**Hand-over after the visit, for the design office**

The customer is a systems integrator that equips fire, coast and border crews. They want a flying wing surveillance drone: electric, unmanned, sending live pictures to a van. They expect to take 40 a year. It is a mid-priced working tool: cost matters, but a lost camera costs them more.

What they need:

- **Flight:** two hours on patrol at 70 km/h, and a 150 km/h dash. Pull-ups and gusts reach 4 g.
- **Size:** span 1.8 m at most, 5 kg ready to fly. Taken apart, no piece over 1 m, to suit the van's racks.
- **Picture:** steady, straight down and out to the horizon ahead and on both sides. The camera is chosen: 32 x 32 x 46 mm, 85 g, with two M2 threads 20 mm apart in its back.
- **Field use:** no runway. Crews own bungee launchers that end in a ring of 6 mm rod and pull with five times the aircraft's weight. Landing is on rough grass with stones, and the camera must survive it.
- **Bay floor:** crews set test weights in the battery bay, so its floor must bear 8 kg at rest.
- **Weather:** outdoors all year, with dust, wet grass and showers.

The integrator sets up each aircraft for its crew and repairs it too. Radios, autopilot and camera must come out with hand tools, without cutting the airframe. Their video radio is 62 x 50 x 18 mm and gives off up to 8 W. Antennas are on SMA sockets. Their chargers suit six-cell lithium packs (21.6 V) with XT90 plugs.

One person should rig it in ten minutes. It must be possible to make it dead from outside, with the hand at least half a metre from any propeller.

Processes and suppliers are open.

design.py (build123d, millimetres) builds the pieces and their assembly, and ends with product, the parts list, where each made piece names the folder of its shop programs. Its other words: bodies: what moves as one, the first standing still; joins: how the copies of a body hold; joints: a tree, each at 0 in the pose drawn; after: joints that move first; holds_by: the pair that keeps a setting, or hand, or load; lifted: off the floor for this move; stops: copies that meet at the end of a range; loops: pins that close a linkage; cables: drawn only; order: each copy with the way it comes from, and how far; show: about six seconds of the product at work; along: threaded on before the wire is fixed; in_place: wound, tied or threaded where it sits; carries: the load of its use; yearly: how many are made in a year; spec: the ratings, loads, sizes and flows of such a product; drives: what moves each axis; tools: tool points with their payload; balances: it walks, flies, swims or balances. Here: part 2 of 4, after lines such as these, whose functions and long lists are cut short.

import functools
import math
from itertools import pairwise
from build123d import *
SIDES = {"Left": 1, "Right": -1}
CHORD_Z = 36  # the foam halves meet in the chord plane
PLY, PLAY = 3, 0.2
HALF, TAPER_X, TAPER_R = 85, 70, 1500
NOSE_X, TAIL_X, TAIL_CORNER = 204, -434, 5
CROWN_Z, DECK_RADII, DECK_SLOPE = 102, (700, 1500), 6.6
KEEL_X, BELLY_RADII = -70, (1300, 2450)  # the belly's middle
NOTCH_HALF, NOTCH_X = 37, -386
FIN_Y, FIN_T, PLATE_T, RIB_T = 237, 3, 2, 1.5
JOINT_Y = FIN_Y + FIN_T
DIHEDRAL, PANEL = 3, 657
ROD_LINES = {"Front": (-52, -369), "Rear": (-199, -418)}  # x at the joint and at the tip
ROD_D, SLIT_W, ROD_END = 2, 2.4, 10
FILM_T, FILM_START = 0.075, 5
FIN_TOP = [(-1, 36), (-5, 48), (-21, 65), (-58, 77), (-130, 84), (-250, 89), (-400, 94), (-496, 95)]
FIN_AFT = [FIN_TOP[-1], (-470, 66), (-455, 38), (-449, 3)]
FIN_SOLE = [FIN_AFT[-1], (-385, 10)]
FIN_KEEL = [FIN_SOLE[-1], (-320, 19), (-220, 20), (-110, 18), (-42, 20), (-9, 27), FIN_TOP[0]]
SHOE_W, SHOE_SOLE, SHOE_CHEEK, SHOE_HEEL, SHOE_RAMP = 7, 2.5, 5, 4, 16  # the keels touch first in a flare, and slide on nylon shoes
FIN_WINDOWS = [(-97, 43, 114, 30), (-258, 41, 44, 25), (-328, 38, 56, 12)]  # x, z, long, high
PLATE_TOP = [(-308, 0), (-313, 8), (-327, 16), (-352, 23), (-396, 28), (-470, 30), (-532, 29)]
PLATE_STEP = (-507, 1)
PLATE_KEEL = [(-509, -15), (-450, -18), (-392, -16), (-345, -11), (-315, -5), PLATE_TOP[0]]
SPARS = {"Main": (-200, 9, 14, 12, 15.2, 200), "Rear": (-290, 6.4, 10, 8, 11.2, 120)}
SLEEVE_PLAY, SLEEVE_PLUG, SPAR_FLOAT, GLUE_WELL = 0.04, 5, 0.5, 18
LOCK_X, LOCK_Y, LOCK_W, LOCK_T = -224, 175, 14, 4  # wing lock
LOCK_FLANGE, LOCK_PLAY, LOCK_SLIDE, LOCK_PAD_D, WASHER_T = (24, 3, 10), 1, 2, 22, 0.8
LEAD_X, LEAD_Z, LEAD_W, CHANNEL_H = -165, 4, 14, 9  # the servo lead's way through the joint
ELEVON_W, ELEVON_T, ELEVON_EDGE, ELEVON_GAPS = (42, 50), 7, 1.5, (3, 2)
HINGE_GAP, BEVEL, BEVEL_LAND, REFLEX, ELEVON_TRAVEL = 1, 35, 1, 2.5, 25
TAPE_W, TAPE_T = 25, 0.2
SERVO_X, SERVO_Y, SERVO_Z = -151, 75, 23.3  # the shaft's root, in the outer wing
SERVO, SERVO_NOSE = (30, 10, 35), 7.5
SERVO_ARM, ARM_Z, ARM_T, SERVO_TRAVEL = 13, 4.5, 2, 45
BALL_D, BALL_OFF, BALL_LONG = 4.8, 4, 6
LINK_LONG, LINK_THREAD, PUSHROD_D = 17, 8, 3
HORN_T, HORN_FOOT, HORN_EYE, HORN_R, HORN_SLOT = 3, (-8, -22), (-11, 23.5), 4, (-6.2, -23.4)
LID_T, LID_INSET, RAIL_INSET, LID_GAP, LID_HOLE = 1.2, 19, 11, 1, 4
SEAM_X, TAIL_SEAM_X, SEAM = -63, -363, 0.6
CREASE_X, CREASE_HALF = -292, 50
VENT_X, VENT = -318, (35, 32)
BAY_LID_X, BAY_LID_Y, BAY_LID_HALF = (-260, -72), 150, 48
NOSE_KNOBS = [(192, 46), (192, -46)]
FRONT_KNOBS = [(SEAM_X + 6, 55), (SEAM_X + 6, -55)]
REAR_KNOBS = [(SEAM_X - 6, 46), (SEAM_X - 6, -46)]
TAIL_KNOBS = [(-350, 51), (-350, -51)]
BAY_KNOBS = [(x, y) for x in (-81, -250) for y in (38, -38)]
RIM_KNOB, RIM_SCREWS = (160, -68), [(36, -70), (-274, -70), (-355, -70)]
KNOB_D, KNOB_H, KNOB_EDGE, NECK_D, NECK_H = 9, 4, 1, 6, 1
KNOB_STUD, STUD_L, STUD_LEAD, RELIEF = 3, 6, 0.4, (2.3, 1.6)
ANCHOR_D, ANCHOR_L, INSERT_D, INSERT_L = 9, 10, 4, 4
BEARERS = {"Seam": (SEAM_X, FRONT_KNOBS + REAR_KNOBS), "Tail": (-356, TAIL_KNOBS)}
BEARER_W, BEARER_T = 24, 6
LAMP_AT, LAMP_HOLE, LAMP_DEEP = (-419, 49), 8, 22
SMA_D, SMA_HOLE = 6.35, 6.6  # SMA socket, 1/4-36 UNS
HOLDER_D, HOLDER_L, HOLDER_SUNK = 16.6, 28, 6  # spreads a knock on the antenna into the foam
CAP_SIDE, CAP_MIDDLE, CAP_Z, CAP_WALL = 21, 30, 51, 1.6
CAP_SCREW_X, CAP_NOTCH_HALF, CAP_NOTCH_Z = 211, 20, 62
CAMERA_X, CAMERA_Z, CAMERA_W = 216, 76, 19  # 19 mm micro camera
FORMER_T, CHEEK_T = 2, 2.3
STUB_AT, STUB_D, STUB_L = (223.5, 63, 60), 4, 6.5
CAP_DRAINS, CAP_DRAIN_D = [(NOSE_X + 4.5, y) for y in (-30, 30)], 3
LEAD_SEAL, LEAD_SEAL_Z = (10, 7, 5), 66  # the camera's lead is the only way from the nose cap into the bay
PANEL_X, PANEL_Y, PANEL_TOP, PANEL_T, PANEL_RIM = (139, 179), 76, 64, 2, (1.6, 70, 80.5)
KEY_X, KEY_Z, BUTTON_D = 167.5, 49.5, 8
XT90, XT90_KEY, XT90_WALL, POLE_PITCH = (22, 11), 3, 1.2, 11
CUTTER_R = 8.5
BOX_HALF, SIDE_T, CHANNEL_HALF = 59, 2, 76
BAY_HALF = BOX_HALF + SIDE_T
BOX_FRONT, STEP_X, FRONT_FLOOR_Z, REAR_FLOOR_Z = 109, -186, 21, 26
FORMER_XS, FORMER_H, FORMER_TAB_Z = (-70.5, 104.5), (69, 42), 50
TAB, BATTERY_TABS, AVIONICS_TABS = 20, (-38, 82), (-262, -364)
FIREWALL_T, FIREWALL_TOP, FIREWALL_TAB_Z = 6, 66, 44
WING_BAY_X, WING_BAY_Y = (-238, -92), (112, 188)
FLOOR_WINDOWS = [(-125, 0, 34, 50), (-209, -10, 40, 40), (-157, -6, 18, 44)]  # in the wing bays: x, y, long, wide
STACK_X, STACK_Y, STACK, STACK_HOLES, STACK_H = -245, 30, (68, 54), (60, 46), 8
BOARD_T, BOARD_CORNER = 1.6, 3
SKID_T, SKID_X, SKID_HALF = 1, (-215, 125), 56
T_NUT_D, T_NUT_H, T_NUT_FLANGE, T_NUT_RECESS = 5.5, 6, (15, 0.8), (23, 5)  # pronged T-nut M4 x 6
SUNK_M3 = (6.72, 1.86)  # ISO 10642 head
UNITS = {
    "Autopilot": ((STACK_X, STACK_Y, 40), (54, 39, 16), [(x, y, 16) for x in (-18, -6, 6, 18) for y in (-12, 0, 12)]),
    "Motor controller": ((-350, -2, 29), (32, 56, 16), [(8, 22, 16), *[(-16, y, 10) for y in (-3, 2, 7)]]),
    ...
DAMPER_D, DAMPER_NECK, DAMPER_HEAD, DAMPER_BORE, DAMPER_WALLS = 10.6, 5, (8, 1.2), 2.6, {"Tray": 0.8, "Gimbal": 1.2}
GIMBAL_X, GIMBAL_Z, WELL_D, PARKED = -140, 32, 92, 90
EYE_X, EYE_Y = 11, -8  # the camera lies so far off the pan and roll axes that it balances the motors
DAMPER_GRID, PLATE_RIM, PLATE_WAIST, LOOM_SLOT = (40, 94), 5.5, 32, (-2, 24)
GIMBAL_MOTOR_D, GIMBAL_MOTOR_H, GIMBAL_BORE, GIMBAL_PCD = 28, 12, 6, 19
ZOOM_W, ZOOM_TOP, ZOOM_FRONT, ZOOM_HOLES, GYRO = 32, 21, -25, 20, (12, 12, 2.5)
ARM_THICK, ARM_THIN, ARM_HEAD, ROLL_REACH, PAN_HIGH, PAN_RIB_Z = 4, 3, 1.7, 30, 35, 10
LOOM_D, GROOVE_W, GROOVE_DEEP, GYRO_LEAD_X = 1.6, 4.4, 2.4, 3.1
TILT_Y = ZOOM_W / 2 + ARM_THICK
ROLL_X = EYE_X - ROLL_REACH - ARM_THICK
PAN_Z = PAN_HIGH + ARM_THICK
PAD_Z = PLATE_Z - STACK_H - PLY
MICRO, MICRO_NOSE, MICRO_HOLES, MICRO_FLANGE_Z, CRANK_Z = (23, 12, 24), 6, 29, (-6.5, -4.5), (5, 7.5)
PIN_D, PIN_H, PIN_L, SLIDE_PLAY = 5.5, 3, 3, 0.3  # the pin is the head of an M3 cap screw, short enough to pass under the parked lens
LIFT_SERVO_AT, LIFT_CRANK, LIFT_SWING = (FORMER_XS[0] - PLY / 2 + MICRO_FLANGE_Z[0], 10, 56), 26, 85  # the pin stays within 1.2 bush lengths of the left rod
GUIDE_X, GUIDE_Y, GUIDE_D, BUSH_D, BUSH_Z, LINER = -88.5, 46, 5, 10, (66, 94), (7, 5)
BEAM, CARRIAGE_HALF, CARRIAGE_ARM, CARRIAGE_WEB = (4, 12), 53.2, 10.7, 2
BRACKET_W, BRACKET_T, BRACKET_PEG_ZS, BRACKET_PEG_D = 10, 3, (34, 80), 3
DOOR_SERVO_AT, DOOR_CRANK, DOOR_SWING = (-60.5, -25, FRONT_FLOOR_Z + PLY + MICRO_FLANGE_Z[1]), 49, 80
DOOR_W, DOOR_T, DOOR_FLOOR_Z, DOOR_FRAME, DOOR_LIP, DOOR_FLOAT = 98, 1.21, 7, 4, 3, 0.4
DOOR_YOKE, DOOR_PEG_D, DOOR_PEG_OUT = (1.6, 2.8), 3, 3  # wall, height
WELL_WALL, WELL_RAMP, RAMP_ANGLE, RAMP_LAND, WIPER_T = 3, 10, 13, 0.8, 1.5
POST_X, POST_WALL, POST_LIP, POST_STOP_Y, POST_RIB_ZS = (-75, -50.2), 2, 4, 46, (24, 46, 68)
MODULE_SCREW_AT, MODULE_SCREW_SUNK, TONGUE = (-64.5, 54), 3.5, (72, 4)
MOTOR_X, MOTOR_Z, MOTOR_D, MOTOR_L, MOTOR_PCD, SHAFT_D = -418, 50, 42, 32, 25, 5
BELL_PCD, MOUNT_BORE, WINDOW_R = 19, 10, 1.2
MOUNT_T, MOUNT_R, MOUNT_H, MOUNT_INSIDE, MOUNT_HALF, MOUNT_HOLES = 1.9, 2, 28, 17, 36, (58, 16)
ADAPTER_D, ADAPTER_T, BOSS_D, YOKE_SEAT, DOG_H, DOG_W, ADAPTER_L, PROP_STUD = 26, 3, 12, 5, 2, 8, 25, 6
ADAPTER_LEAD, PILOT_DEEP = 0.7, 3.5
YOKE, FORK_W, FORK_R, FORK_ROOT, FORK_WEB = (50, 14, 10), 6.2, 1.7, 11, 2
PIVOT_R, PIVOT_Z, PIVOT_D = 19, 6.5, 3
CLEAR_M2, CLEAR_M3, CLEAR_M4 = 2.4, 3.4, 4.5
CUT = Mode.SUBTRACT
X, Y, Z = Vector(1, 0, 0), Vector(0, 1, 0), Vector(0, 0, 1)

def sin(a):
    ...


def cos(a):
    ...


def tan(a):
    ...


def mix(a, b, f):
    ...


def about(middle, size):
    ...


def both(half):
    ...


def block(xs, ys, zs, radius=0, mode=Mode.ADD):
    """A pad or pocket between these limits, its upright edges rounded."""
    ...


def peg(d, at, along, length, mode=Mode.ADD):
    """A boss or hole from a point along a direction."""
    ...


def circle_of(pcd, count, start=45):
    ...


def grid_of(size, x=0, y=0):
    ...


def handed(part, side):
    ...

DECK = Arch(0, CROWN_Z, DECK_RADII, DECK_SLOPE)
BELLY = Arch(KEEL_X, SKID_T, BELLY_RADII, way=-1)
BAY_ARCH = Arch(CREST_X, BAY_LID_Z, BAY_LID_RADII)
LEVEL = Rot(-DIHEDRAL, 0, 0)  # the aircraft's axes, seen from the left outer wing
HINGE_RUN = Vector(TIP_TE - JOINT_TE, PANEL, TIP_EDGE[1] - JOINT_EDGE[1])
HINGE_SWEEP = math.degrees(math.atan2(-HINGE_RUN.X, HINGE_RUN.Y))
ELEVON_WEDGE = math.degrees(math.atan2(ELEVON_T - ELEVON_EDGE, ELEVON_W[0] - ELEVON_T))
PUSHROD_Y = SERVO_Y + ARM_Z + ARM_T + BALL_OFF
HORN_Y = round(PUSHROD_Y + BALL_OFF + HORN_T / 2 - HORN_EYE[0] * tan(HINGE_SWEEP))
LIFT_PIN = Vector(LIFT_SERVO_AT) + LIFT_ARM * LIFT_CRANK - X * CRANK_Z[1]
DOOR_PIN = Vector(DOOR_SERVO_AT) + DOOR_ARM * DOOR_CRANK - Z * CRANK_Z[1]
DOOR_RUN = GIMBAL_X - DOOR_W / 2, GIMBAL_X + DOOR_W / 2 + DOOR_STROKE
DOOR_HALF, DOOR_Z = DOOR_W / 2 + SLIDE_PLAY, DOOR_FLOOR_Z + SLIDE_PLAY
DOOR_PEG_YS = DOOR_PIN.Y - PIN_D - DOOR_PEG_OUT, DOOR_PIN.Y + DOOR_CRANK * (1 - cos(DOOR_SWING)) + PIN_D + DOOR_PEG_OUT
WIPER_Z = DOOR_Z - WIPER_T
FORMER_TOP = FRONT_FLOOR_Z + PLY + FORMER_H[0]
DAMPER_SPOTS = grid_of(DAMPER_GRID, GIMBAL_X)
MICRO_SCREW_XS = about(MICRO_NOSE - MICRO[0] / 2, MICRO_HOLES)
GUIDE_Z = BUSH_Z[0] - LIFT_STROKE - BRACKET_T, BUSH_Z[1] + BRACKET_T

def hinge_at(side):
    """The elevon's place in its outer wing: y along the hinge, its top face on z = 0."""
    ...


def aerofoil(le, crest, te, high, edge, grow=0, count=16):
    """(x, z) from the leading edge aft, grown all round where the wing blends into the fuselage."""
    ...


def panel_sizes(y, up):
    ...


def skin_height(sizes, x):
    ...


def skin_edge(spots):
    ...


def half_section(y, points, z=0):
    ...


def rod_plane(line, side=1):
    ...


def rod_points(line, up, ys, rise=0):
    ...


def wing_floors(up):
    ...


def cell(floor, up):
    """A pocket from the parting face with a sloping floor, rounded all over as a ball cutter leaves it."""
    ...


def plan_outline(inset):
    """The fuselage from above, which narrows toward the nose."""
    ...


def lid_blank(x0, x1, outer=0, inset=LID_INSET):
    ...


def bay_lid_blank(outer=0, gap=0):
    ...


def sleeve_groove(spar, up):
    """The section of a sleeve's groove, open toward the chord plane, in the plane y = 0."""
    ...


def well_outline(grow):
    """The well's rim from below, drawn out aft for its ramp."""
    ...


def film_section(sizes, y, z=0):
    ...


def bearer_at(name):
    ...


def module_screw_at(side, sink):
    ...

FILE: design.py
@functools.cache
def module_post():
    """The left post: its groove guides the module, and its front flange keeps the battery from sliding aft at the launch."""
    (back, front), web, low = POST_X, BOX_HALF - POST_WALL, FRONT_FLOOR_Z
    groove, seat = about(FORMER_XS[0], PLY + SLIDE_PLAY), module_screw_at(1, BEARER_T)
    with BuildPart() as post:
        block(POST_X, (web, BOX_HALF), (low, CROWN_Z))
        block((back, groove[1] + POST_WALL), (web - POST_LIP, web), (low, CROWN_Z))
        block((front - POST_WALL, front), (POST_STOP_Y, web), (low, POST_RIB_ZS[-1] + POST_WALL))
        for z in POST_RIB_ZS:
            with BuildSketch(Plane.XY.offset(z)):
                Polygon((front - POST_WALL, POST_STOP_Y), (front - POST_WALL, web), (groove[1] + POST_WALL, web), align=None)
            extrude(amount=POST_WALL)
        block((groove[1], seat.position.X + ANCHOR_D / 2), (seat.position.Y - ANCHOR_D / 2, web), (FORMER_TOP - 7, CROWN_Z))
        block(groove, (POST_STOP_Y, web), (low + PLY - SLIDE_PLAY, CROWN_Z), mode=CUT)
        split(bisect_by=Plane(seat), keep=Keep.BOTTOM)
        with Locations(seat):
            Cylinder(INSERT_D / 2, 2 * ANCHOR_L, mode=CUT)
        with Locations(Pos(FORMER_XS[0], web - POST_LIP, FORMER_TOP) * Rot(0, 45, 0)):  # lead-in
            Box(PLY + 0.5, 2 * POST_LIP, PLY + 0.5, mode=CUT)
    return post.part


def make_left_module_post():
    return module_post()


def make_right_module_post():
    return mirror(module_post(), Plane.XZ)


def make_firewall():
    with BuildPart() as wall:
        with BuildSketch():
            with Locations((0, (REAR_FLOOR_Z + FIREWALL_TOP) / 2)):
                Rectangle(2 * BOX_HALF, FIREWALL_TOP - REAR_FLOOR_Z)
            with Locations((0, FIREWALL_TAB_Z)):
                Rectangle(2 * BAY_HALF, TAB)
            with Locations((0, MOTOR_Z - 2)):
                RectangleRounded(28, 20, 6, mode=CUT)  # phase leads and cooling air
            with Locations(*[(y, FIREWALL_TAB_Z + 1) for y in both(LAMP_AT[1] - 3)]):
                RectangleRounded(14, 26, 4, mode=CUT)  # the tail lamp's lead takes the left one
            with Locations(*grid_of(MOUNT_HOLES, 0, MOTOR_Z)):
                Circle(T_NUT_D / 2, mode=CUT)
        extrude(amount=FIREWALL_T)
    return wall.part


def make_autopilot_tray():
    with BuildPart() as tray:
        with BuildSketch():
            RectangleRounded(STACK[0] + 2, STACK[1] + 2, 4)
            SlotOverall(34, 18, mode=CUT)
            with Locations(*grid_of(STACK_HOLES)):
                Circle(DAMPER_NECK / 2, mode=CUT)
        extrude(amount=PLY)
    return tray.part


def make_wing_bay_floor():
    with BuildPart() as floor:
        with BuildSketch():
            with Locations((sum(WING_BAY_X) / 2, 0)):
                RectangleRounded(WING_BAY_X[1] - WING_BAY_X[0] - 1, WING_BAY_Y[1] - WING_BAY_Y[0] - 1, CUTTER_R)
            with Locations((LOCK_X, LOCK_Y - BAY_LID_Y)):
                Circle(T_NUT_D / 2 + PLAY, mode=CUT)
            for x, y, long, wide in FLOOR_WINDOWS:
                with Locations((x, y)):
                    RectangleRounded(long, wide, 6, mode=CUT)
        extrude(amount=PLY)
    return floor.part


# ---------------------------------------------------------------- lids

def knob_holes(arch, spots):
    with Locations(*[arch.seat(x, y) for x, y in spots]):
        Cylinder(LID_HOLE / 2, 4 * LID_T, mode=CUT)


def make_front_lid():
    with BuildPart() as lid:
        add(lid_blank(SEAM_X + SEAM / 2, NOSE_X - SEAM))
        knob_holes(DECK, NOSE_KNOBS + FRONT_KNOBS)
    return lid.part


def make_rear_lid():
    with BuildPart() as lid:
        add(lid_blank(TAIL_SEAM_X + SEAM / 2, SEAM_X - SEAM / 2))
        knob_holes(DECK, REAR_KNOBS + TAIL_KNOBS)
        with Locations(DECK.seat(VENT_X, 0)):
            Box(*VENT, 4 * LID_T, mode=CUT)
        with Locations(DECK.seat(CREASE_X, 0)):
            Box(0.3, 2 * CREASE_HALF, 0.6, mode=CUT)
    return lid.part


def make_tail_deck():
    with BuildPart() as deck:
        add(lid_blank(TAIL_X, TAIL_SEAM_X - SEAM / 2))
        with Locations(DECK.seat(NOTCH_X, 0)):
            Box(NOTCH_X - TAIL_X + 5, 2 * NOTCH_HALF, 4 * LID_T, align=(Align.MAX, Align.CENTER, Align.CENTER), mode=CUT)
        with Locations(DECK.seat(*LAMP_AT)):
            Cylinder(LAMP_HOLE / 2, 4 * LID_T, mode=CUT)
    return deck.part


def deck_rail(side, holes=()):
    """The strip that edges the lids and guards the foam's shoulder."""
    with BuildPart() as rail:
        add(lid_blank(TAIL_X, NOSE_X - SEAM, inset=RAIL_INSET))
        extrude(plan_outline(LID_INSET - SEAM), CROWN_Z + 10, dir=Z, mode=CUT)
        block((TAIL_X - 5, NOSE_X), (0, -side * HALF), (0, CROWN_Z + 10), mode=CUT)
        for spot in holes:
            with Locations(DECK.seat(*spot)):
                Cylinder(CLEAR_M3 / 2, 4 * LID_T, mode=CUT)
    return rail.part


def make_left_deck_rail():
    return deck_rail(1)


def make_right_deck_rail():
    return deck_rail(-1, [RIM_KNOB, *RIM_SCREWS])


def make_wing_bay_lid():
    with BuildPart() as lid:
        add(bay_lid_blank())
        knob_holes(BAY_ARCH, BAY_KNOBS)
    return lid.part


def make_vent_grille():
    with BuildPart() as grille:
        block(about(0, VENT[0] + 8), about(0, VENT[1] + 8), (-LID_T - 1.5, -LID_T), 3)
        block(about(0, VENT[0] - 3 * PLAY), about(0, VENT[1] - 3 * PLAY), (-LID_T, -0.5))
        with GridLocations(0, 10, 1, 3):
            Box(VENT[0] - 5, 3, 8, mode=CUT)
    return grille.part


def make_lid_knob():
    stud, neck, rim, crown, (relief_d, relief_w) = KNOB_STUD / 2, NECK_D / 2, KNOB_D / 2, NECK_H + KNOB_H, RELIEF
    with BuildPart() as knob:
        with BuildSketch(Plane.XZ):
            Polygon((0, -STUD_L), (stud - STUD_LEAD, -STUD_L), (stud, STUD_LEAD - STUD_L), (stud, -relief_w), (relief_d / 2, -relief_w), (relief_d / 2, 0),
                    (neck, 0), (neck, NECK_H + KNOB_EDGE - rim + neck), (rim, NECK_H + KNOB_EDGE), (rim, crown - KNOB_EDGE),
                    (rim - KNOB_EDGE, crown), (0, crown), align=None)
        revolve(axis=Axis.Z)
    return knob.part


def make_lid_anchor():
    with BuildPart() as anchor:
        peg(ANCHOR_D, (0, 0, 0), -Z, ANCHOR_L)
        chamfer(anchor.edges().sort_by(Axis.Z)[0], 0.8)
        peg(INSERT_D, (0, 0, 0), -Z, ANCHOR_L, CUT)
    return anchor.part


def make_antenna_holder():
    with BuildPart() as holder:
        peg(HOLDER_D, (0, 0, -HOLDER_L), Z, HOLDER_L - HOLDER_SUNK)
        chamfer(holder.edges().sort_by(Axis.Z)[-1], 1)
        peg(ANCHOR_D, (0, 0, 0), -Z, HOLDER_SUNK)
        peg(SMA_HOLE, (0, 0, 0), -Z, HOLDER_L, CUT)
        block(both(2), (0, -HOLDER_D), (-HOLDER_L, CHANNEL_H - HOLDER_L), mode=CUT)  # way for the lead
    return holder.part


def lid_bearer(name, pocket_x, pocket_half):
    with BuildPart() as bearer:
        block(about(0, BEARER_W), both(BAY_HALF - PLAY), (-BEARER_T, 0))
        block(pocket_x, both(pocket_half), (-BEARER_T, -1.2), 3, CUT)
        for x, y in BEARERS[name][1]:
            peg(INSERT_D, (bearer_at(name).inverse() * DECK.seat(x, y)).position, -Z, 2 * BEARER_T, CUT)
    return bearer.part


def make_seam_bearer():
    """It is also the head of the gimbal module, and its grip."""
    local = bearer_at("Seam").inverse()
    with BuildPart() as bearer:
        add(lid_bearer("Seam", (FORMER_XS[0] + PLY - SEAM_X, BEARER_W / 2 - 2), 40))
        with Locations(local * Pos(FORMER_XS[0], 0, FORMER_TOP)):
            Box(PLY + PLAY, TONGUE[0] + PLAY, 2 * TONGUE[1] + PLAY, mode=CUT)
        for side in SIDES.values():
            spot = (local * module_screw_at(side, 0)).position
            peg(CLEAR_M3, spot, -Z, BEARER_T, CUT)
            peg(SUNK_M3[0], spot, -Z, MODULE_SCREW_SUNK, CUT)
    return bearer.part


def make_tail_bearer():
    return lid_bearer("Tail", about(0, BEARER_W - 4), 45)


# ---------------------------------------------------------------- nose

NOSE_HALF = HALF - TAPER_R + math.sqrt(TAPER_R**2 - (NOSE_X - TAPER_X) ** 2)
CAP_LUG_Y = NOSE_HALF - CAP_WALL - 0.1


def nose_shape(wall):
    """The nose, blunt in side view and bowed in plan, less a wall."""
    top, bottom = DECK.point(NOSE_X)[1] - wall, BELLY.point(NOSE_X)[1] + wall
    ways = (cos(DECK.lean(NOSE_X)), -sin(DECK.lean(NOSE_X))), (-cos(BELLY.lean(NOSE_X)), -sin(BELLY.lean(NOSE_X)))
    with BuildPart() as nose:
        for y, reach in ((wall - NOSE_HALF, CAP_SIDE), (0, CAP_MIDDLE), (NOSE_HALF - wall, CAP_SIDE)):
            with BuildSketch(Plane.XZ.offset(y)):
                with BuildLine():
                    Spline((NOSE_X, top), (NOSE_X + reach - wall, CAP_Z), (NOSE_X, bottom), tangents=ways, tangent_scalars=(1.3, 1.3))
                    Line((NOSE_X, top), (NOSE_X, bottom))
                make_face()
        loft()
    return nose.part


def make_nose_cap():
    with BuildPart() as cap:
        add(nose_shape(0))
        add(nose_shape(CAP_WALL), mode=CUT)
        block((NOSE_X - 10, NOSE_X + 2 * CAP_MIDDLE), both(CAP_NOTCH_HALF), (CAP_NOTCH_Z, CROWN_Z), mode=CUT)
        peg(CLEAR_M3, (CAP_SCREW_X, -HALF, CAP_Z), Y, 2 * HALF, CUT)
        peg(STUB_D, STUB_AT, X, STUB_L)
        chamfer(cap.edges().filter_by(GeomType.CIRCLE).sort_by(Axis.X)[-1], 0.9)
        for x, y in CAP_DRAINS:
            peg(CAP_DRAIN_D, (x, y, 0), Z, CAP_Z, CUT)
    return cap.part


def make_nose_former():
    face, lug_y, cheek_y = NOSE_X + FORMER_T, CAP_LUG_Y, CAMERA_W / 2 + 0.1
    low, high = BELLY.point(NOSE_X)[1] + CAP_WALL + 1, DECK.point(NOSE_X)[1] - CAP_WALL - 1.2
    with BuildPart() as former:
        block((NOSE_X, face), both(lug_y), (low, high))
        for side in SIDES.values():
            with BuildSketch(Plane.XZ.offset(-side * lug_y)):
                Polygon((face, CAP_Z - 7), (CAP_SCREW_X + 4, CAP_Z - 4), (CAP_SCREW_X + 4, CAP_Z + 4), (face, CAP_Z + 7), align=None)
            extrude(amount=8, dir=-side * Y)
            peg(INSERT_D, (CAP_SCREW_X, side * lug_y, CAP_Z), -side * Y, 8, CUT)
            with BuildSketch(Plane.XZ.offset(-side * cheek_y)):
                Polygon((NOSE_X, CAP_NOTCH_Z + 0.5), (CAMERA_X + 4, CAP_NOTCH_Z + 2), (CAMERA_X + 4, CAMERA_Z + 4),
                        (CAMERA_X - 4, CAMERA_Z + 4), (NOSE_X, high), align=None)
            extrude(amount=CHEEK_T, dir=side * Y)
        peg(CLEAR_M2, (CAMERA_X, -CAMERA_W, CAMERA_Z), Y, 2 * CAMERA_W, CUT)
        block((NOSE_X, face), about(0, LEAD_SEAL[1]), (LEAD_SEAL_Z, CROWN_Z), mode=CUT)
        with BuildSketch(Plane.YZ.offset(NOSE_X)), Locations(*[(y, (low + high) / 2) for y in both(lug_y / 2)]):
            RectangleRounded(lug_y - 28, high - low - 14, 5)
        extrude(amount=FORMER_T, mode=CUT)
    return former.part


def make_switch_panel():
    (rim, inner, outer), (x0, x1), top = PANEL_RIM, PANEL_X, PANEL_TOP - PLAY
    (switch_x, _, _), (long, wide) = UNITS["Safety switch"][0], XT90
    with BuildPart() as panel:
        block((x0 + PLAY, x1 - PLAY), (inner, outer), (CHORD_Z, top))
        for ys in ((inner, PANEL_Y), (PANEL_Y + PANEL_T, outer)):
            block((x0 + PLAY + rim, x1 - PLAY - rim), ys, (CHORD_Z + rim, top - rim), mode=CUT)
        block(about(KEY_X, wide + 2 * rim), (inner, PANEL_Y), (CHORD_Z, top))
        block(about(KEY_X, wide + PLAY), (inner, outer), about(KEY_Z, long + PLAY), mode=CUT)
        peg(BUTTON_D + 2 * PLAY, (switch_x, PANEL_Y, KEY_Z), Y, PANEL_T, CUT)
    return panel.part


# ---------------------------------------------------------------- outer wings

def servo_pocket():
    xs = SERVO_X + SERVO_NOSE - SERVO[0] - PLAY, SERVO_X + SERVO_NOSE + PLAY
    block(xs, (SERVO_Y - SERVO[2] - PLAY, PUSHROD_Y + 4), (SERVO_Z - SERVO[1] / 2, CHORD_Z), 1.7, CUT)


@functools.cache
def wing_half(up):
    """The upper or lower half of the left outer wing, in its chord plane."""
    with BuildPart() as wing:
        loft([half_section(y, aerofoil(*panel_sizes(y, up))) for y in (0, PANEL)], ruled=True)
        add([cell(floor, up) for floor in wing_floors(up)], mode=CUT)
        if up > 0:
            servo_pocket()
            # ways for the servo's lead and the wing lock
            block(about(LEAD_X, LEAD_W), (-10, SERVO_Y - SERVO[2] - 5), (-1, CHANNEL_H), 3.5, CUT)
            block(about(LEAD_X, 8), (SERVO_Y - SERVO[2] - 18, SERVO_Y - SERVO[2] + 6), (-1, SERVO_Z), 3.5, CUT)
            block(about(LOCK_X, LOCK_FLANGE[0] + 6), (-10, RIB_T + LOCK_FLANGE[1] + 3), (-1, LOCK_FLANGE[2] + 1), 3.5, CUT)
        split(bisect_by=Plane(origin=(0, RIB_T / cos(DIHEDRAL), 0), z_dir=(0, cos(DIHEDRAL), -sin(DIHEDRAL))), keep=Keep.TOP)
        for line in ROD_LINES:
            floor = rod_points(line, up, [mix(-2, PANEL + 2, k / 6) for k in range(7)], -ROD_D / 2)
            with BuildSketch(rod_plane(line)):
                with BuildLine():
                    Spline(floor)
                    Polyline(floor[-1], (floor[-1][0], up * CHORD_Z), (floor[0][0], up * CHORD_Z), floor[0])
                make_face()
            extrude(amount=SLIT_W / 2, both=True, mode=CUT)
        for spar in SPARS:
            x, high, _, _, sleeve, length = SPARS[spar]
            extrude(LEVEL * Pos(0, -5, 0) * sleeve_groove(spar, up), length + 9, dir=Vector(0, cos(DIHEDRAL), -sin(DIHEDRAL)), mode=CUT)
            end = (LEVEL * Pos(x, length + 4, high)).position
            peg(GLUE_WELL, (x, end.Y, -up), up * Z, round(up * end.Z + sleeve / 2 + 1.7, 1), CUT)
    return wing.part


def make_left_wing_top():
    return wing_half(1)


def make_left_wing_bottom():
    return wing_half(-1)


def make_right_wing_top():
    return mirror(wing_half(1), Plane.XZ)


def make_right_wing_bottom():
    return mirror(wing_half(-1), Plane.XZ)


@functools.cache
def wing_film(up):
    """The film on one side of the left outer wing. It is ironed on, and slit where the rods are glued in."""
    with BuildPart() as film:
        loft([film_section(panel_sizes(y, up), y) for y in (FILM_START, PANEL)], ruled=True)
        for line in ROD_LINES:
            (start, _), (end, _) = rod_points(line, up, (ROD_END - 1, PANEL - ROD_END + 1))
            with Locations(rod_plane(line).location * Pos((start + end) / 2, 0, 0)):
                Box(end - start, 2 * CHORD_Z, SLIT_W, mode=CUT)
        if up > 0:
            servo_pocket()
    return film.part


def joint_holes(z, sleeved):
    """What passes through the wing joint"""
    with BuildSketch() as holes:
        for x, high, tube, _, sleeve, _ in SPARS.values():
            with Locations((x, z + high)):
                Circle((sleeve + PLAY if sleeved else tube + 2 * PLAY) / 2)
        with Locations((LOCK_X, z + LOCK_T / 2)):
            Rectangle(LOCK_W + LOCK_PLAY, LOCK_T + LOCK_PLAY)
        with Locations((LEAD_X, z + CHANNEL_H / 2)):
            RectangleRounded(LEAD_W, CHANNEL_H, 2)
    return holes.sketch


def make_joint_rib():
    upper, lower = ([Vector(p) for p in aerofoil(*panel_sizes(0, up))] for up in (1, -1))
    with BuildPart() as rib:
        with BuildSketch():
            add(Face(Wire([skin_edge(upper), Edge.make_line(upper[-1], lower[-1]), skin_edge(lower)])))
            add(joint_holes(0, True), mode=CUT)
            for x, z, long, high in FIN_WINDOWS:
                with Locations((x, z - CHORD_Z)):
                    SlotOverall(long, high, mode=CUT)
        extrude(amount=RIB_T, dir=Z)
    return rib.part


def make_fin():
    with BuildPart() as fin:
        with BuildSketch() as side:
            with BuildLine():
                for points in (FIN_TOP, FIN_AFT, FIN_KEEL):
                    Spline(points)
                Line(FIN_SOLE)
            make_face()
            fillet(side.vertices().sort_by(Axis.X)[:2], 1)
            add(joint_holes(CHORD_Z, False), mode=CUT)
            for x, z, long, high in FIN_WINDOWS:
                with Locations((x, z)):
                    SlotOverall(long, high, mode=CUT)
        extrude(amount=FIN_T, dir=Z)
    return fin.part

def make_fin_shoe():
    """A channel round the keel, along x from the fin's heel: a ramp ahead, a round heel behind."""
    long = math.dist(*FIN_SOLE)
    with BuildPart() as shoe:
        with BuildSketch() as side:
            Polygon((-SHOE_HEEL, SHOE_CHEEK), (-SHOE_HEEL, -SHOE_SOLE), (long - SHOE_RAMP, -SHOE_SOLE), (long, -1), (long - SHOE_CHEEK, SHOE_CHEEK), align=None)
            fillet(side.vertices().group_by(Axis.Y)[0], SHOE_HEEL)
        extrude(amount=SHOE_W / 2, both=True)
        block((-SHOE_HEEL / 2, long), (0, SHOE_CHEEK), about(0, FIN_T + PLAY), mode=CUT)
    return shoe.part


def make_tip_plate():
    with BuildPart() as plate:
        with BuildSketch() as side:
            with BuildLine():
                Spline(PLATE_TOP)
                Polyline(PLATE_TOP[-1], PLATE_STEP, PLATE_KEEL[0])
                Spline(PLATE_KEEL)
            make_face()
            fillet(side.vertices().sort_by(Axis.X)[:2], 1)
        extrude(amount=PLATE_T, dir=Z)
    return plate.part


def make_wing_lock():
    """A tongue, its flange behind the outer wing's rib; y = 0 is its screw, whose slot lets the wing be pushed home."""
    wide, thick, high = LOCK_FLANGE
    rib = JOINT_Y + RIB_T - LOCK_Y
    with BuildPart() as lock:
        block(about(0, LOCK_W), (-9, rib), (0, LOCK_T))
        chamfer(lock.edges().filter_by(Axis.Z).group_by(Axis.Y)[0], 3)
        chamfer(lock.edges().filter_by(Axis.X).group_by(Axis.Y)[0], 0.8)
        block(about(0, wide), (rib, rib + thick), (0.5, high))
        with BuildSketch():
            SlotCenterToCenter(LOCK_SLIDE, CLEAR_M4, rotation=90)
        extrude(amount=LOCK_T, mode=CUT)
    return lock.part


def make_lock_pad():  # doubles the floor for the T-nut
    with BuildPart() as pad:
        peg(LOCK_PAD_D, (0, 0, 0), Z, PLY)
        peg(T_NUT_D, (0, 0, 0), Z, PLY, CUT)
    return pad.part


@functools.cache
def elevon():
    """The left elevon."""
    front, length = -HINGE_GAP / 2, HINGE_RUN.length
    heel = front - (ELEVON_T - BEVEL_LAND) * tan(BEVEL)
    with BuildPart() as flap:
        for y, wide in zip((-5, length + 8), ELEVON_W):
            with BuildSketch(Plane.XZ.offset(-y)):
                thick = ELEVON_EDGE + (wide + heel) * tan(ELEVON_WEDGE)
                knee = front - (thick - BEVEL_LAND) * tan(BEVEL)
                Polygon((front, 0), (-wide, 0), (-wide, -ELEVON_EDGE), (knee, -ELEVON_EDGE - (wide + knee) * tan(ELEVON_WEDGE)), (front, -BEVEL_LAND), align=None)
        loft(ruled=True)
        with Locations(Rot(0, 0, -HINGE_SWEEP)):  # the ends lie along the airflow
            with Locations((0, (ELEVON_GAPS[0] + PANEL - ELEVON_GAPS[1]) / 2, 0)):
                Box(PANEL, PANEL - sum(ELEVON_GAPS), 4 * ELEVON_T, mode=Mode.INTERSECT)
        block(HORN_SLOT, about(HORN_Y, HORN_T + 2 * PLAY), (-2 * ELEVON_T, 1), 1.3, CUT)
    return flap.part


def make_left_elevon():
    return elevon()


def make_right_elevon():
    return mirror(elevon(), Plane.XZ)


def elevon_underside():
    """The elevon's lower face at the horn, as a plane through the horn's foot."""
    face = elevon().faces().filter_by(lambda f: f.normal_at().Z < -0.9).sort_by(SortBy.AREA)[-1]
    foot = Axis((sum(HORN_FOOT) / 2, HORN_Y, 0), -Z).intersect(Plane(face))
    return Plane(origin=(foot.X, 0, foot.Z), x_dir=(cos(ELEVON_WEDGE), 0, -sin(ELEVON_WEDGE)), z_dir=(-sin(ELEVON_WEDGE), 0, -cos(ELEVON_WEDGE)))


def make_elevon_horn():
    (front, back), (eye_x, eye_z), under = HORN_FOOT, HORN_EYE, elevon_underside()
    low = lambda x: under.origin.Z - (x - under.origin.X) * tan(ELEVON_WEDGE) - 0.5
    with BuildPart() as horn:
        with BuildSketch(Plane.XZ):
            with BuildLine():
                Polyline((eye_x - HORN_R, eye_z), (back, 0), (back, low(back)), (front, low(front)), (eye_x + HORN_R, eye_z))
                ThreePointArc((eye_x + HORN_R, eye_z), (eye_x, eye_z + HORN_R), (eye_x - HORN_R, eye_z))
            make_face()
            with Locations(HORN_EYE):
                Circle(1.1, mode=CUT)
        extrude(amount=HORN_T / 2, both=True)
        with BuildSketch(under.offset(0.05)):  # the base is glued under the elevon
            RectangleRounded(front - back + 4, 14, 3)
        extrude(amount=1.5)
    return horn.part


def hinge_tape(side):
    with BuildPart() as tape:
        sections = []
        for y in (ELEVON_GAPS[0] + 3, PANEL - ELEVON_GAPS[1] - 3):
            sizes = panel_sizes(y, 1)
            te, edge = sizes[2], sizes[4]
            path = [(te + TAPE_W / 2, skin_height(sizes, te + TAPE_W / 2) + FILM_T + 0.02), (te, edge + FILM_T + 0.02),
                    (te - HINGE_GAP, edge + 0.05), (te - TAPE_W / 2, edge + 0.03 + TAPE_W / 2 * tan(REFLEX))]
            outline = path + [(x, z + TAPE_T) for x, z in path[::-1]]
            sections.append(Face(Wire.make_polygon([(x, y, z) for x, z in outline])))
        loft(sections, ruled=True)
        with Locations(hinge_at(1) * Pos(sum(HORN_FOOT) / 2, HORN_Y, 0)):
            Box(HORN_FOOT[0] - HORN_FOOT[1] + 2, HORN_T + 2, 6, mode=CUT)
    return handed(tape.part, side)


def arm_ball_at(side):
    return Pos(SERVO_X, side * PUSHROD_Y, SERVO_Z + SERVO_ARM) * Rot(-side * 90, 0, 0)


def horn_ball_at(side):
    return hinge_at(side) * Pos(HORN_EYE[0], side * (HORN_Y - HORN_T / 2 - BALL_OFF), HORN_EYE[1]) * Rot(side * 90, 0, 0)


def link_at(side, front):
    """A ball link's place: x toward the other end of the pushrod, z across the wing."""
    here, there = [ball(side).position for ball in (arm_ball_at, horn_ball_at)][::1 if front else -1]
    along = (there - here).normalized()
    return Location(Plane(origin=here, x_dir=along, z_dir=Y - along * along.Y))


PUSHROD_L = round((arm_ball_at(1).position - horn_ball_at(1).position).length - 2 * (LINK_LONG - LINK_THREAD))


def make_pushrod():
    with BuildPart() as rod:
        peg(PUSHROD_D, (0, 0, 0), X, PUSHROD_L)
        chamfer(rod.edges().filter_by(GeomType.CIRCLE), 0.3)
    return rod.part


# ---------------------------------------------------------------- propeller drive

MOUNT_DEEP = NOTCH_X - MOTOR_X


def mount_windows():
    """Three triangles that leave a V of struts in each leg: (along the leg, across it)."""
    middle, half = MOUNT_DEEP / 2, MOUNT_H / 2 - 3
    return [[(middle - 4.2, half), (middle + 4.2, half), (middle, 2 - half)],
            *[[(middle + way * 8, half - 4), (middle + way * 8, -half), (middle + way * 2.8, -half)][::way] for way in (-1, 1)]]


def make_motor_mount():
    """A hat section; the motor sits on z = 0, and the feet stand on the firewall."""
    inner, outer = MOUNT_INSIDE, MOUNT_INSIDE + MOUNT_T
    with BuildPart() as mount:
        with BuildSketch(Plane.XZ) as section:
            half = [(inner, MOUNT_T), (inner, MOUNT_DEEP), (MOUNT_HALF, MOUNT_DEEP), (MOUNT_HALF, MOUNT_DEEP - MOUNT_T), (outer, MOUNT_DEEP - MOUNT_T), (outer, 0)]
            Polygon(*half, *[(-x, z) for x, z in half[::-1]], align=None)
            for corners, radius in (((half[0], half[4]), MOUNT_R), ((half[1], half[5]), MOUNT_R + MOUNT_T)):
                fillet([v for v in section.vertices() if any(math.dist((abs(v.X), v.Y), c) < 0.01 for c in corners)], radius)
        extrude(amount=MOUNT_H / 2, both=True)
        with BuildSketch(Plane(origin=(0, 0, 0), x_dir=Z, z_dir=-X)) as windows:
            for corners in mount_windows():
                Polygon(*corners, align=None)
            fillet(windows.vertices(), WINDOW_R)
        extrude(amount=MOUNT_HALF, both=True, mode=CUT)
        peg(MOUNT_BORE, (0, 0, 0), Z, MOUNT_T, CUT)
        for x, y in circle_of(MOTOR_PCD, 4):
            peg(CLEAR_M3, (x, y, 0), Z, MOUNT_T, CUT)
        for x, y in grid_of(MOUNT_HOLES):
            peg(CLEAR_M4, (x, y, 0), Z, MOUNT_DEEP, CUT)
    return mount.part


def make_propeller_adapter():
    dog_top = YOKE_SEAT + DOG_H
    with BuildPart() as adapter:
        with BuildSketch(Plane.XZ):
            Polygon((0, 0), (ADAPTER_D / 2, 0), (ADAPTER_D / 2, ADAPTER_T), (BOSS_D / 2, ADAPTER_T), (BOSS_D / 2, dog_top), (PROP_STUD / 2, dog_top),
                    (PROP_STUD / 2, ADAPTER_L - ADAPTER_LEAD), (PROP_STUD / 2 - ADAPTER_LEAD, ADAPTER_L), (0, ADAPTER_L), align=None)
        revolve(axis=Axis.Z)
        for side in SIDES.values():
            block((side * DOG_W / 2, side * BOSS_D), both(BOSS_D), (YOKE_SEAT, dog_top), mode=CUT)
        peg(SHAFT_D, (0, 0, 0), Z, PILOT_DEEP, CUT)
        for x, y in circle_of(BELL_PCD, 4):
            peg(CLEAR_M3, (x, y, 0), Z, ADAPTER_T, CUT)
    return adapter.part


def make_propeller_yoke():
    long, wide, thick = YOKE
    with BuildPart() as yoke:
        block(about(0, long), about(0, wide), (0, thick), 2)
        for side in SIDES.values():
            block((side * FORK_ROOT, side * long), about(0, FORK_W), (FORK_WEB, thick), FORK_R, CUT)
            peg(PIVOT_D + 0.1, (side * PIVOT_R, -wide, PIVOT_Z), Y, 2 * wide, CUT)
        block(about(0, DOG_W + 0.1), both(wide), (0, DOG_H + PLAY), mode=CUT)
        peg(PROP_STUD + 0.1, (0, 0, 0), Z, thick, CUT)
    return yoke.part


# ---------------------------------------------------------------- gimbal

def motor_seat(face, inward, thick, sunk):
    """A gimbal motor's cable bore and screw holes, from the face that it bears on; sunk heads keep clear of the camera."""
    plane = Plane(origin=face, z_dir=inward)
    peg(GIMBAL_BORE, face, inward, thick, CUT)
    for spot in circle_of(GIMBAL_PCD, 4):
        at = plane.from_local_coords(spot)
        peg(CLEAR_M2, at, inward, thick, CUT)
        if sunk:
            peg(4.6, at + inward * (thick - ARM_HEAD), inward, ARM_HEAD, CUT)


def make_gimbal_plate():
    (long, wide), half = DAMPER_GRID, PLATE_WAIST / 2
    with BuildPart() as plate:
        with BuildSketch():
            RectangleRounded(long + 2 * PLATE_RIM, wide + 2 * PLATE_RIM, PLATE_RIM)
            with Locations(*[(x, 0) for x in both(half + long / 2)]):
                RectangleRounded(long, wide - 3 * PLATE_RIM, long / 3, mode=CUT)
            with Locations(*[(0, y) for y in both(wide / 2 + PLATE_RIM)]):
                Circle(long / 2 - PLATE_RIM - 1, mode=CUT)
            with Locations((0, sum(LOOM_SLOT) / 2)):
                SlotCenterToCenter(LOOM_SLOT[1] - LOOM_SLOT[0], GIMBAL_BORE, rotation=90, mode=CUT)
            with Locations(*circle_of(GIMBAL_PCD, 4)):
                Circle(CLEAR_M2 / 2, mode=CUT)
            with Locations(*grid_of(DAMPER_GRID)):
                Circle(DAMPER_NECK / 2, mode=CUT)
        extrude(amount=PLY)
    return plate.part


def make_pan_arm():
    r, back, groove = GIMBAL_MOTOR_D / 2, ROLL_X - GIMBAL_MOTOR_H, about(0, GROOVE_W)
    with BuildPart() as arm:
        block((back - ARM_THIN, 0), both(r), (PAN_HIGH, PAN_Z))
        peg(2 * r, (0, 0, PAN_HIGH), Z, ARM_THICK)
        block((back - ARM_THIN, back), both(r), (0, PAN_Z))
        peg(2 * r, (back, 0, 0), -X, ARM_THIN)
        fillet([e for e in arm.edges().filter_by(Axis.Y) if math.dist((e.center().X, e.center().Z), (back, PAN_HIGH)) < 0.1], 6)
        for side in SIDES.values():
            block((back, ROLL_X - 1.5), (side * r, side * (r - ARM_THIN)), (PAN_RIB_Z, PAN_HIGH))
        motor_seat(Vector(0, 0, PAN_Z), -Z, ARM_THICK, True)
        motor_seat(Vector(back, 0, 0), -X, ARM_THIN, False)
        # ways for the looms
        block((-GIMBAL_BORE, 0), groove, (PAN_HIGH, PAN_Z), mode=CUT)
        block((back + 8, 0), groove, (PAN_HIGH, PAN_HIGH + GROOVE_DEEP), mode=CUT)
        block((back - ARM_THIN, back + 9), groove, (PAN_HIGH - 8, PAN_HIGH + GROOVE_DEEP), mode=CUT)
    return arm.part


def make_roll_arm():
    r, side, face, groove = GIMBAL_MOTOR_D / 2, EYE_Y + TILT_Y + GIMBAL_MOTOR_H, ROLL_X + ARM_THICK, about(0, GROOVE_W)
    with BuildPart() as arm:
        block((ROLL_X, face), (0, side + ARM_THIN), both(r))
        peg(2 * r, (ROLL_X, 0, 0), X, ARM_THICK)
        block((ROLL_X, EYE_X), (side, side + ARM_THIN), both(r))
        peg(2 * r, (EYE_X, side, 0), Y, ARM_THIN)
        fillet([e for e in arm.edges().filter_by(Axis.Z) if math.dist((e.center().X, e.center().Y), (face, side)) < 0.1], 6)
        motor_seat(Vector(ROLL_X, 0, 0), X, ARM_THICK, True)
        motor_seat(Vector(EYE_X, side, 0), Y, ARM_THIN, False)
        # ways for the looms
        block((ROLL_X, face), (0, GIMBAL_BORE), groove, mode=CUT)
        block((face - GROOVE_DEEP, face), (0, side - 8), groove, mode=CUT)
        block((face - GROOVE_DEEP, face + 8), (side - 9, side + ARM_THIN), groove, mode=CUT)
    return arm.part


def make_camera_cradle():
    r, half, top = GIMBAL_MOTOR_D / 2, ZOOM_W / 4, ZOOM_TOP + ARM_THIN
    with BuildPart() as cradle:
        with BuildSketch(Plane.XZ.offset(-TILT_Y)):
            Circle(r)
            Polygon((-r + 1, 5), (r - 1, 5), (half, ZOOM_TOP), (-half, ZOOM_TOP), align=None)
        extrude(amount=ARM_THICK)
        block(both(half), (-r, TILT_Y), (ZOOM_TOP, top))
        chamfer(cradle.edges().filter_by(Axis.X).group_by(Axis.Z)[-1].sort_by(Axis.Y)[-1], ARM_THIN - 0.5)
        motor_seat(Vector(0, TILT_Y, 0), -Y, ARM_THICK, True)
        for y in about(0, ZOOM_HOLES):
            peg(CLEAR_M2, (0, y, ZOOM_TOP), Z, ARM_THIN, CUT)
        # way for the gyroscope's lead
        lane = -GROOVE_DEEP / 2, GYRO_LEAD_X + GROOVE_DEEP / 2
        block(lane, (ZOOM_W / 2, ZOOM_W / 2 + GROOVE_DEEP), (0, top), mode=CUT)
        block(lane, (ZOOM_HOLES / 2 + CLEAR_M2, ZOOM_W / 2), (ZOOM_TOP, top), mode=CUT)
        block(about(0, GROOVE_W), (ZOOM_W / 2, TILT_Y), (0, GIMBAL_BORE), mode=CUT)
    return cradle.part


def pin_slot(plane, crank, swing):
    """The cross slot that a crank pin runs in; the plane's origin is the pin at the end of its stroke, its x along the slot."""
    run = crank * (1 - cos(swing))
    with BuildSketch(plane) as slot:
        with Locations((run / 2, 0)):
            SlotCenterToCenter(run + 2, PIN_D + SLIDE_PLAY)
    return slot.sketch


def make_lift_carriage():
    (thick, high), tail = BEAM, GIMBAL_X - DAMPER_GRID[0] / 2 - PLATE_RIM
    with BuildPart() as carriage:
        block(about(GUIDE_X, thick), both(GUIDE_Y), about(LIFT_PIN.Z, high))
        extrude(pin_slot(Plane(origin=LIFT_PIN, x_dir=Y, z_dir=X), LIFT_CRANK, LIFT_SWING), 2 * thick, both=True, mode=CUT)
        for side in SIDES.values():
            block((tail, GUIDE_X), (side * (CARRIAGE_HALF - CARRIAGE_ARM), side * CARRIAGE_HALF), (PAD_Z, PAD_Z + PLY), 2)
            with BuildSketch(Plane.XZ.offset(-side * CARRIAGE_HALF)):
                Polygon((tail + 2, PAD_Z), (tail + 2, PAD_Z - 1), (GIMBAL_X + DAMPER_GRID[0] / 2, BUSH_Z[0]), (GUIDE_X - 2, BUSH_Z[0]), (GUIDE_X - 2, PAD_Z), align=None)
            extrude(amount=CARRIAGE_WEB, dir=-side * Y)
            peg(BUSH_D, (GUIDE_X, side * GUIDE_Y, BUSH_Z[0]), Z, BUSH_Z[1] - BUSH_Z[0])
        peg(GUIDE_D + 1, (GUIDE_X, GUIDE_Y, BUSH_Z[0]), Z, BUSH_Z[1] - BUSH_Z[0], CUT)
        for z, along in zip(BUSH_Z, (Z, -Z)):  # the left bush guides, by a liner at each end
            peg(LINER[0], (GUIDE_X, GUIDE_Y, z), along, LINER[1], CUT)
        with BuildSketch(Plane.XY.offset(BUSH_Z[0])), Locations((GUIDE_X, -GUIDE_Y)):  # this bush floats across, so that the guides can't bind
            SlotCenterToCenter(1, GUIDE_D + SLIDE_PLAY, rotation=90)
        extrude(amount=BUSH_Z[1] - BUSH_Z[0], mode=CUT)
        for x, y in DAMPER_SPOTS:
            peg(DAMPER_NECK, (x, y, PAD_Z), Z, PLY, CUT)
    return carriage.part


def make_guide_bracket():
    """It holds a guide rod at both ends, and its jaws are the lift's stops."""
    face, (low, high) = FORMER_XS[0] - PLY / 2, GUIDE_Z
    with BuildPart() as bracket:
        with BuildSketch(Plane.XZ):
            with Locations((face, (low + high) / 2)):
                Rectangle(face - GUIDE_X + BRACKET_W / 2, high - low, align=(Align.MAX, Align.CENTER))
            with Locations((face - BRACKET_T, (low + high) / 2)):
                RectangleRounded(high - low, high - low - 2 * BRACKET_T, 3, align=(Align.MAX, Align.CENTER), mode=CUT)
            step = SEAM_X - BEARER_W / 2 - 0.5  # its head steps back round the seam bearer
            Polygon((step - BRACKET_T, high), (step - BRACKET_T, FORMER_TOP - 4), (face, FORMER_TOP - 14), (face, high), align=None)
            with Locations((step, FORMER_TOP - 0.5)):
                Rectangle(BRACKET_W, BRACKET_W, align=Align.MIN, mode=CUT)
        extrude(amount=BRACKET_W / 2, both=True)
        peg(GUIDE_D + PLAY, (GUIDE_X, 0, low + 1), Z, high - low, CUT)
        for z in BRACKET_PEG_ZS:
            peg(BRACKET_PEG_D, (face, 0, z), X, PLY - PLAY)
    return bracket.part


def make_gimbal_door():
    """It takes a stone's knock in a belly landing: 250 N in its middle bend it 2.5 mm, and the camera is 7.5 mm above."""
    with BuildPart() as door:
        with BuildSketch():
            RectangleRounded(DOOR_W, DOOR_W, CUTTER_R)
            with Locations((DOOR_PIN.X - GIMBAL_X, DOOR_PEG_YS[0])):
                Circle((DOOR_PEG_D + PLAY) / 2, mode=CUT)
            with Locations((DOOR_PIN.X - GIMBAL_X, DOOR_PEG_YS[1])):  # the yoke's far peg only sets its direction
                SlotCenterToCenter(1, DOOR_PEG_D + PLAY, rotation=90, mode=CUT)
        extrude(amount=DOOR_T)
    return door.part


def make_door_yoke():
    """The crank pin's cross slot, pegged and glued on the door."""
    (wall, high), low = DOOR_YOKE, DOOR_Z + DOOR_T
    with BuildPart() as yoke:
        with BuildSketch(Plane.XY.offset(low)), Locations((DOOR_PIN.X, sum(DOOR_PEG_YS) / 2)):
            SlotCenterToCenter(DOOR_PEG_YS[1] - DOOR_PEG_YS[0], PIN_D + SLIDE_PLAY + 2 * wall, rotation=90)
        extrude(amount=high)
        extrude(pin_slot(Plane(origin=(DOOR_PIN.X, DOOR_PIN.Y, low), x_dir=Y, z_dir=Z), DOOR_CRANK, DOOR_SWING), high, mode=CUT)
        for y in DOOR_PEG_YS:
            peg(DOOR_PEG_D, (DOOR_PIN.X, y, low), -Z, DOOR_T - PLAY)
    return yoke.part


def make_well_rim():
    """It lines the well, flush with the skid. Its aft side is a ramp, which rides over the soil and doesn't scoop it."""
    top = WIPER_Z - RAMP_LAND
    with BuildPart() as rim:
        extrude(well_outline(0), DOOR_FLOOR_Z + 1)
        extrude(BELLY.band(SKID_X[0], KEEL_X - 5, -SKID_T, 2 * DOOR_FLOOR_Z), HALF, both=True, mode=Mode.INTERSECT)
        peg(WELL_D, (GIMBAL_X, 0, -1), Z, CHORD_Z, CUT)
        peg(WELL_D + 2 * (WELL_WALL + PLAY), (GIMBAL_X, 0, WIPER_Z), Z, WIPER_T, CUT)
        block((GIMBAL_X - WELL_RAMP, GIMBAL_X), both(WELL_D), (WIPER_Z, DOOR_Z), mode=CUT)  # the wall behind the felt ends blunt
        for z in (0, top):
            with BuildSketch(Plane.XY.offset(z)), Locations((GIMBAL_X - (top - z) / tan(RAMP_ANGLE), 0)):
                Circle(WELL_D / 2 - 0.5)
        loft(mode=CUT)
    return rim.part


def make_door_wiper():
    """A felt ring that stands proud of the track. The door lies on it by its own weight, and is wiped as it slides."""
    with BuildPart() as wiper:
        peg(WELL_D + 2 * (WELL_WALL - PLAY), (0, 0, 0), Z, WIPER_T)
        peg(WELL_D + 2 * PLAY, (0, 0, 0), Z, WIPER_T, CUT)
    return wiper.part


def make_door_frame():
    """Its lips keep the door in its track without clamping it on the felt, and its ends are the door's stops."""
    (back, front), low = DOOR_RUN, DOOR_FLOOR_Z
    with BuildPart() as frame:
        block((back - DOOR_FRAME, front + DOOR_FRAME), both(DOOR_HALF + DOOR_FRAME), (low, low + DOOR_FRAME), CUTTER_R)
        block(DOOR_RUN, both(DOOR_HALF), (low, DOOR_Z + DOOR_T + DOOR_FLOAT), CUTTER_R - DOOR_FRAME, CUT)
        block((back + DOOR_LIP, front - DOOR_LIP), about(0, DOOR_W - 2 * DOOR_LIP), (low, low + DOOR_FRAME), CUTTER_R, CUT)
    return frame.part


def make_regulator_board():
    with BuildPart() as board:
        block(about(0, STACK[0]), about(0, STACK[1]), (0, BOARD_T), BOARD_CORNER)
        for x, y in grid_of(STACK_HOLES):
            peg(3.2, (x, y, 0), Z, BOARD_T, CUT)
    return board.part


# ---------------------------------------------------------------- bought parts

def screw(d, length, head_d, head_h, key, domed=False):
    with BuildPart() as part:
        peg(head_d, (0, 0, 0), Z, head_h)
        chamfer(part.edges().sort_by(Axis.Z)[-1], head_h * (0.6 if domed else 0.1))
        peg(d, (0, 0, 0), -Z, length)
        with BuildSketch(Plane.XY.offset(head_h)):
            RegularPolygon(key / 2, 6, major_radius=False)
        extrude(amount=-head_h * 0.55, mode=CUT)
    return part.part


def sunk_screw(length):
    d, high = SUNK_M3
    with BuildPart() as part:
        with BuildSketch(Plane.XZ):
            Polygon((0, 0), (d / 2, 0), (1.5, -high), (1.5, -length), (0, -length), align=None)
        revolve(axis=Axis.Z)
        with BuildSketch():
            RegularPolygon(1, 6, major_radius=False)
        extrude(amount=-1.1, mode=CUT)
    return part.part


def lock_nut(d, across, hex_h, high):
    with BuildPart() as nut:
        with BuildSketch():
            RegularPolygon(across / 2, 6, major_radius=False)
        extrude(amount=hex_h)
        peg(0.92 * across, (0, 0, 0), Z, high)
        peg(d, (0, 0, 0), Z, high, CUT)
    return nut.part


def tube(d, bore, length, along=Z):
    with BuildPart() as part:
        peg(d, (0, 0, 0), along, length)
        peg(bore, (0, 0, 0), along, length, CUT)
    return part.part


def t_nut():
    with BuildPart() as nut:
        peg(T_NUT_FLANGE[0], (0, 0, 0), -Z, T_NUT_FLANGE[1])
        peg(T_NUT_D, (0, 0, -T_NUT_FLANGE[1]), Z, T_NUT_H)
        peg(4, (0, 0, -T_NUT_FLANGE[1]), Z, T_NUT_H, CUT)
    return nut.part


def standoff():
    """A hexagon spacer, tapped M3."""
    with BuildPart() as part:
        with BuildSketch():
            RegularPolygon(2.75, 6, major_radius=False)
            Circle(1.5, mode=CUT)
        extrude(amount=STACK_H)
    return part.part


def damper(name):
    """A hollow ball that stands on z = 0, with a neck and a head for the plate at each end."""
    (head, head_h), wall, neck, bore, half = DAMPER_HEAD, DAMPER_WALLS[name], DAMPER_NECK / 2, DAMPER_BORE / 2, STACK_H / 2
    outer, inner = DAMPER_D / 2, DAMPER_D / 2 - wall
    seat, hollow = math.sqrt(outer**2 - half**2), math.sqrt(inner**2 - (half - wall) ** 2)
    end = [(seat, 0), (neck, 0), (neck, -PLY), (head / 2, -PLY), (neck, -PLY - head_h), (bore, -PLY - head_h), (bore, wall), (hollow, wall)]
    with BuildPart() as ball:
        with BuildSketch(Plane.XZ):
            with BuildLine():
                Polyline(end)
                Polyline([(r, STACK_H - z) for r, z in end])
                ThreePointArc((seat, 0), (outer, half), (seat, STACK_H))
                ThreePointArc((hollow, wall), (inner, half), (hollow, STACK_H - wall))
            make_face()
        revolve(axis=Axis.Z)
    return ball.part


def set_screw(d, length, key):
    with BuildPart() as part:
        peg(d, (0, 0, 0), -Z, length)
        with BuildSketch():
            RegularPolygon(key / 2, 6, major_radius=False)
        extrude(amount=-2, mode=CUT)
    return part.part


def stiffener_rod(line, up):
    with BuildPart() as rod:
        with BuildLine() as path:
            Spline(rod_points(line, up, [mix(ROD_END, PANEL - ROD_END, k / 6) for k in range(7)]))
        with BuildSketch(Plane(origin=path.line @ 0, z_dir=path.line % 0)):
            Circle(ROD_D / 2)
        sweep(path=path.line)
    return rod.part


def servo_case():
    """The shaft stands on z = 0."""
    with BuildPart() as case:
        block((SERVO_NOSE - SERVO[0], SERVO_NOSE), about(0, SERVO[1]), (-SERVO[2], 0))
        fillet(case.edges().filter_by(Axis.Y), 2)
        peg(9, (0, 0, 0), Z, 1.5)
        peg(6.1, (0, 0, 1.5), -Z, 9, CUT)
    return case.part


def servo_output():
    """The 25-tooth spline with its arm, which points along x."""
    with BuildPart() as output:
        peg(6, (0, 0, -7.4), Z, 7.4 + ARM_Z)
        peg(8.5, (0, 0, 1.6), Z, ARM_Z + ARM_T - 1.6)
        with BuildSketch(Plane.XY.offset(ARM_Z)):
            with Locations((SERVO_ARM / 2, 0)):
                SlotCenterToCenter(SERVO_ARM, 5.5)
            with Locations((SERVO_ARM, 0)):
                Circle(1.05, mode=CUT)
        extrude(amount=ARM_T)
    return output.part


def micro_case():
    """A micro servo with two lugs; the shaft stands on z = 0."""
    long, wide, high = MICRO
    with BuildPart() as case:
        block((MICRO_NOSE - long, MICRO_NOSE), about(0, wide), (-high, 0), 1)
        block(about(MICRO_NOSE - long / 2, MICRO_HOLES + 5), about(0, wide), MICRO_FLANGE_Z, 1)
        peg(wide - 1, (0, 0, 0), Z, 3)
        peg(5.1, (0, 0, 3), -Z, 9, CUT)
        for x in MICRO_SCREW_XS:
            peg(2.2, (x, 0, 0), -Z, high, CUT)
    return case.part


def micro_output(reach):
    """The spline with its aluminium arm, which points along x and is tapped M3."""
    low, high = CRANK_Z
    with BuildPart() as output:
        peg(5, (0, 0, -5.9), Z, 5.9 + low)
        peg(9, (0, 0, 3.1), Z, high - 3.1)
        with BuildSketch(Plane.XY.offset(low)):
            with Locations((reach / 2, 0)):
                SlotCenterToCenter(reach, 6.5)
            with Locations((reach, 0)):
                Circle(1.5, mode=CUT)
        extrude(amount=high - low)
    return output.part


def link_ball():
    with BuildPart() as ball:
        Sphere(BALL_D / 2)
        peg(3, (0, 0, 0), -Z, BALL_OFF)
        peg(4.4, (0, 0, -BALL_OFF), Z, 0.8)
        split(bisect_by=Plane.XY.offset(BALL_LONG - BALL_OFF), keep=Keep.BOTTOM)
        peg(2.05, (0, 0, -BALL_OFF), Z, BALL_LONG, CUT)
    return ball.part


def link_socket():
    with BuildPart() as link:
        Cylinder(3.5, 2.4)
        block((2, 6), both(1.8), both(1.2))
        peg(5, (5.5, 0, 0), X, LINK_LONG - 5.5)
        peg(PUSHROD_D, (LINK_LONG, 0, 0), -X, LINK_THREAD + 2, CUT)
        Sphere(BALL_D / 2 + 0.04, rotation=(0, 0, 90), mode=CUT)
    return link.part


def motor_base():
    with BuildPart() as base:
        peg(MOTOR_D, (0, 0, 0), Z, 5.5)
        chamfer(base.edges().sort_by(Axis.Z)[0], 1)
        peg(15, (0, 0, 0), Z, MOTOR_L - 4.5)
        peg(8.5, (0, 0, 0), Z, MOTOR_L, CUT)
        peg(11, (0, 0, 0), Z, 6.5, CUT)
        peg(11, (0, 0, MOTOR_L - 9.5), Z, 5, CUT)
        for x, y in circle_of(MOTOR_PCD, 4):
            peg(3, (x, y, 0), Z, 5.5, CUT)
        for x, y in circle_of(MOTOR_PCD + 4, 4, 0)[::2]:
            peg(7, (x, y, 0), Z, 5.5, CUT)
    return base.part


def motor_stator():
    """Twelve wound teeth."""
    with BuildPart() as stator:
        peg(20, (0, 0, 8.5), Z, 18)
        with Locations((0, 0, 17.5)):
            with PolarLocations(12.8, 12):
                Box(7, 4.6, 20.5)
            with PolarLocations(16.6, 12):
                Box(1.2, 7.4, 18)
        peg(15, (0, 0, 0), Z, MOTOR_L, CUT)
    return stator.part


def motor_can():
    """A steel ring with fourteen magnets."""
    with BuildPart() as can:
        peg(MOTOR_D, (0, 0, 6.5), Z, MOTOR_L - 10.5)
        peg(MOTOR_D - 2.4, (0, 0, 0), Z, MOTOR_L, CUT)
        with Locations((0, 0, 17.5)), PolarLocations(18.9, 14):
            Box(2, 6.5, 18)
    return can.part


def motor_bell():
    """The end bell with the shaft, whose end centres the adapter."""
    with BuildPart() as bell:
        peg(MOTOR_D, (0, 0, MOTOR_L - 4), Z, 4)
        chamfer(bell.edges().sort_by(Axis.Z)[-1], 2)
        peg(SHAFT_D - 0.03, (0, 0, 0.5), Z, MOTOR_L + 2)
        peg(6.8, (0, 0, MOTOR_L - 4.45), Z, 1)
        peg(6.8, (0, 0, 0.5), Z, 0.95)
        for x, y in circle_of(BELL_PCD, 4):
            peg(3, (x, y, MOTOR_L), -Z, 4, CUT)
        for x, y in circle_of(MOTOR_D - 10.5, 8, 0):
            peg(4.5, (x, y, MOTOR_L), -Z, 4, CUT)
    return bell.part
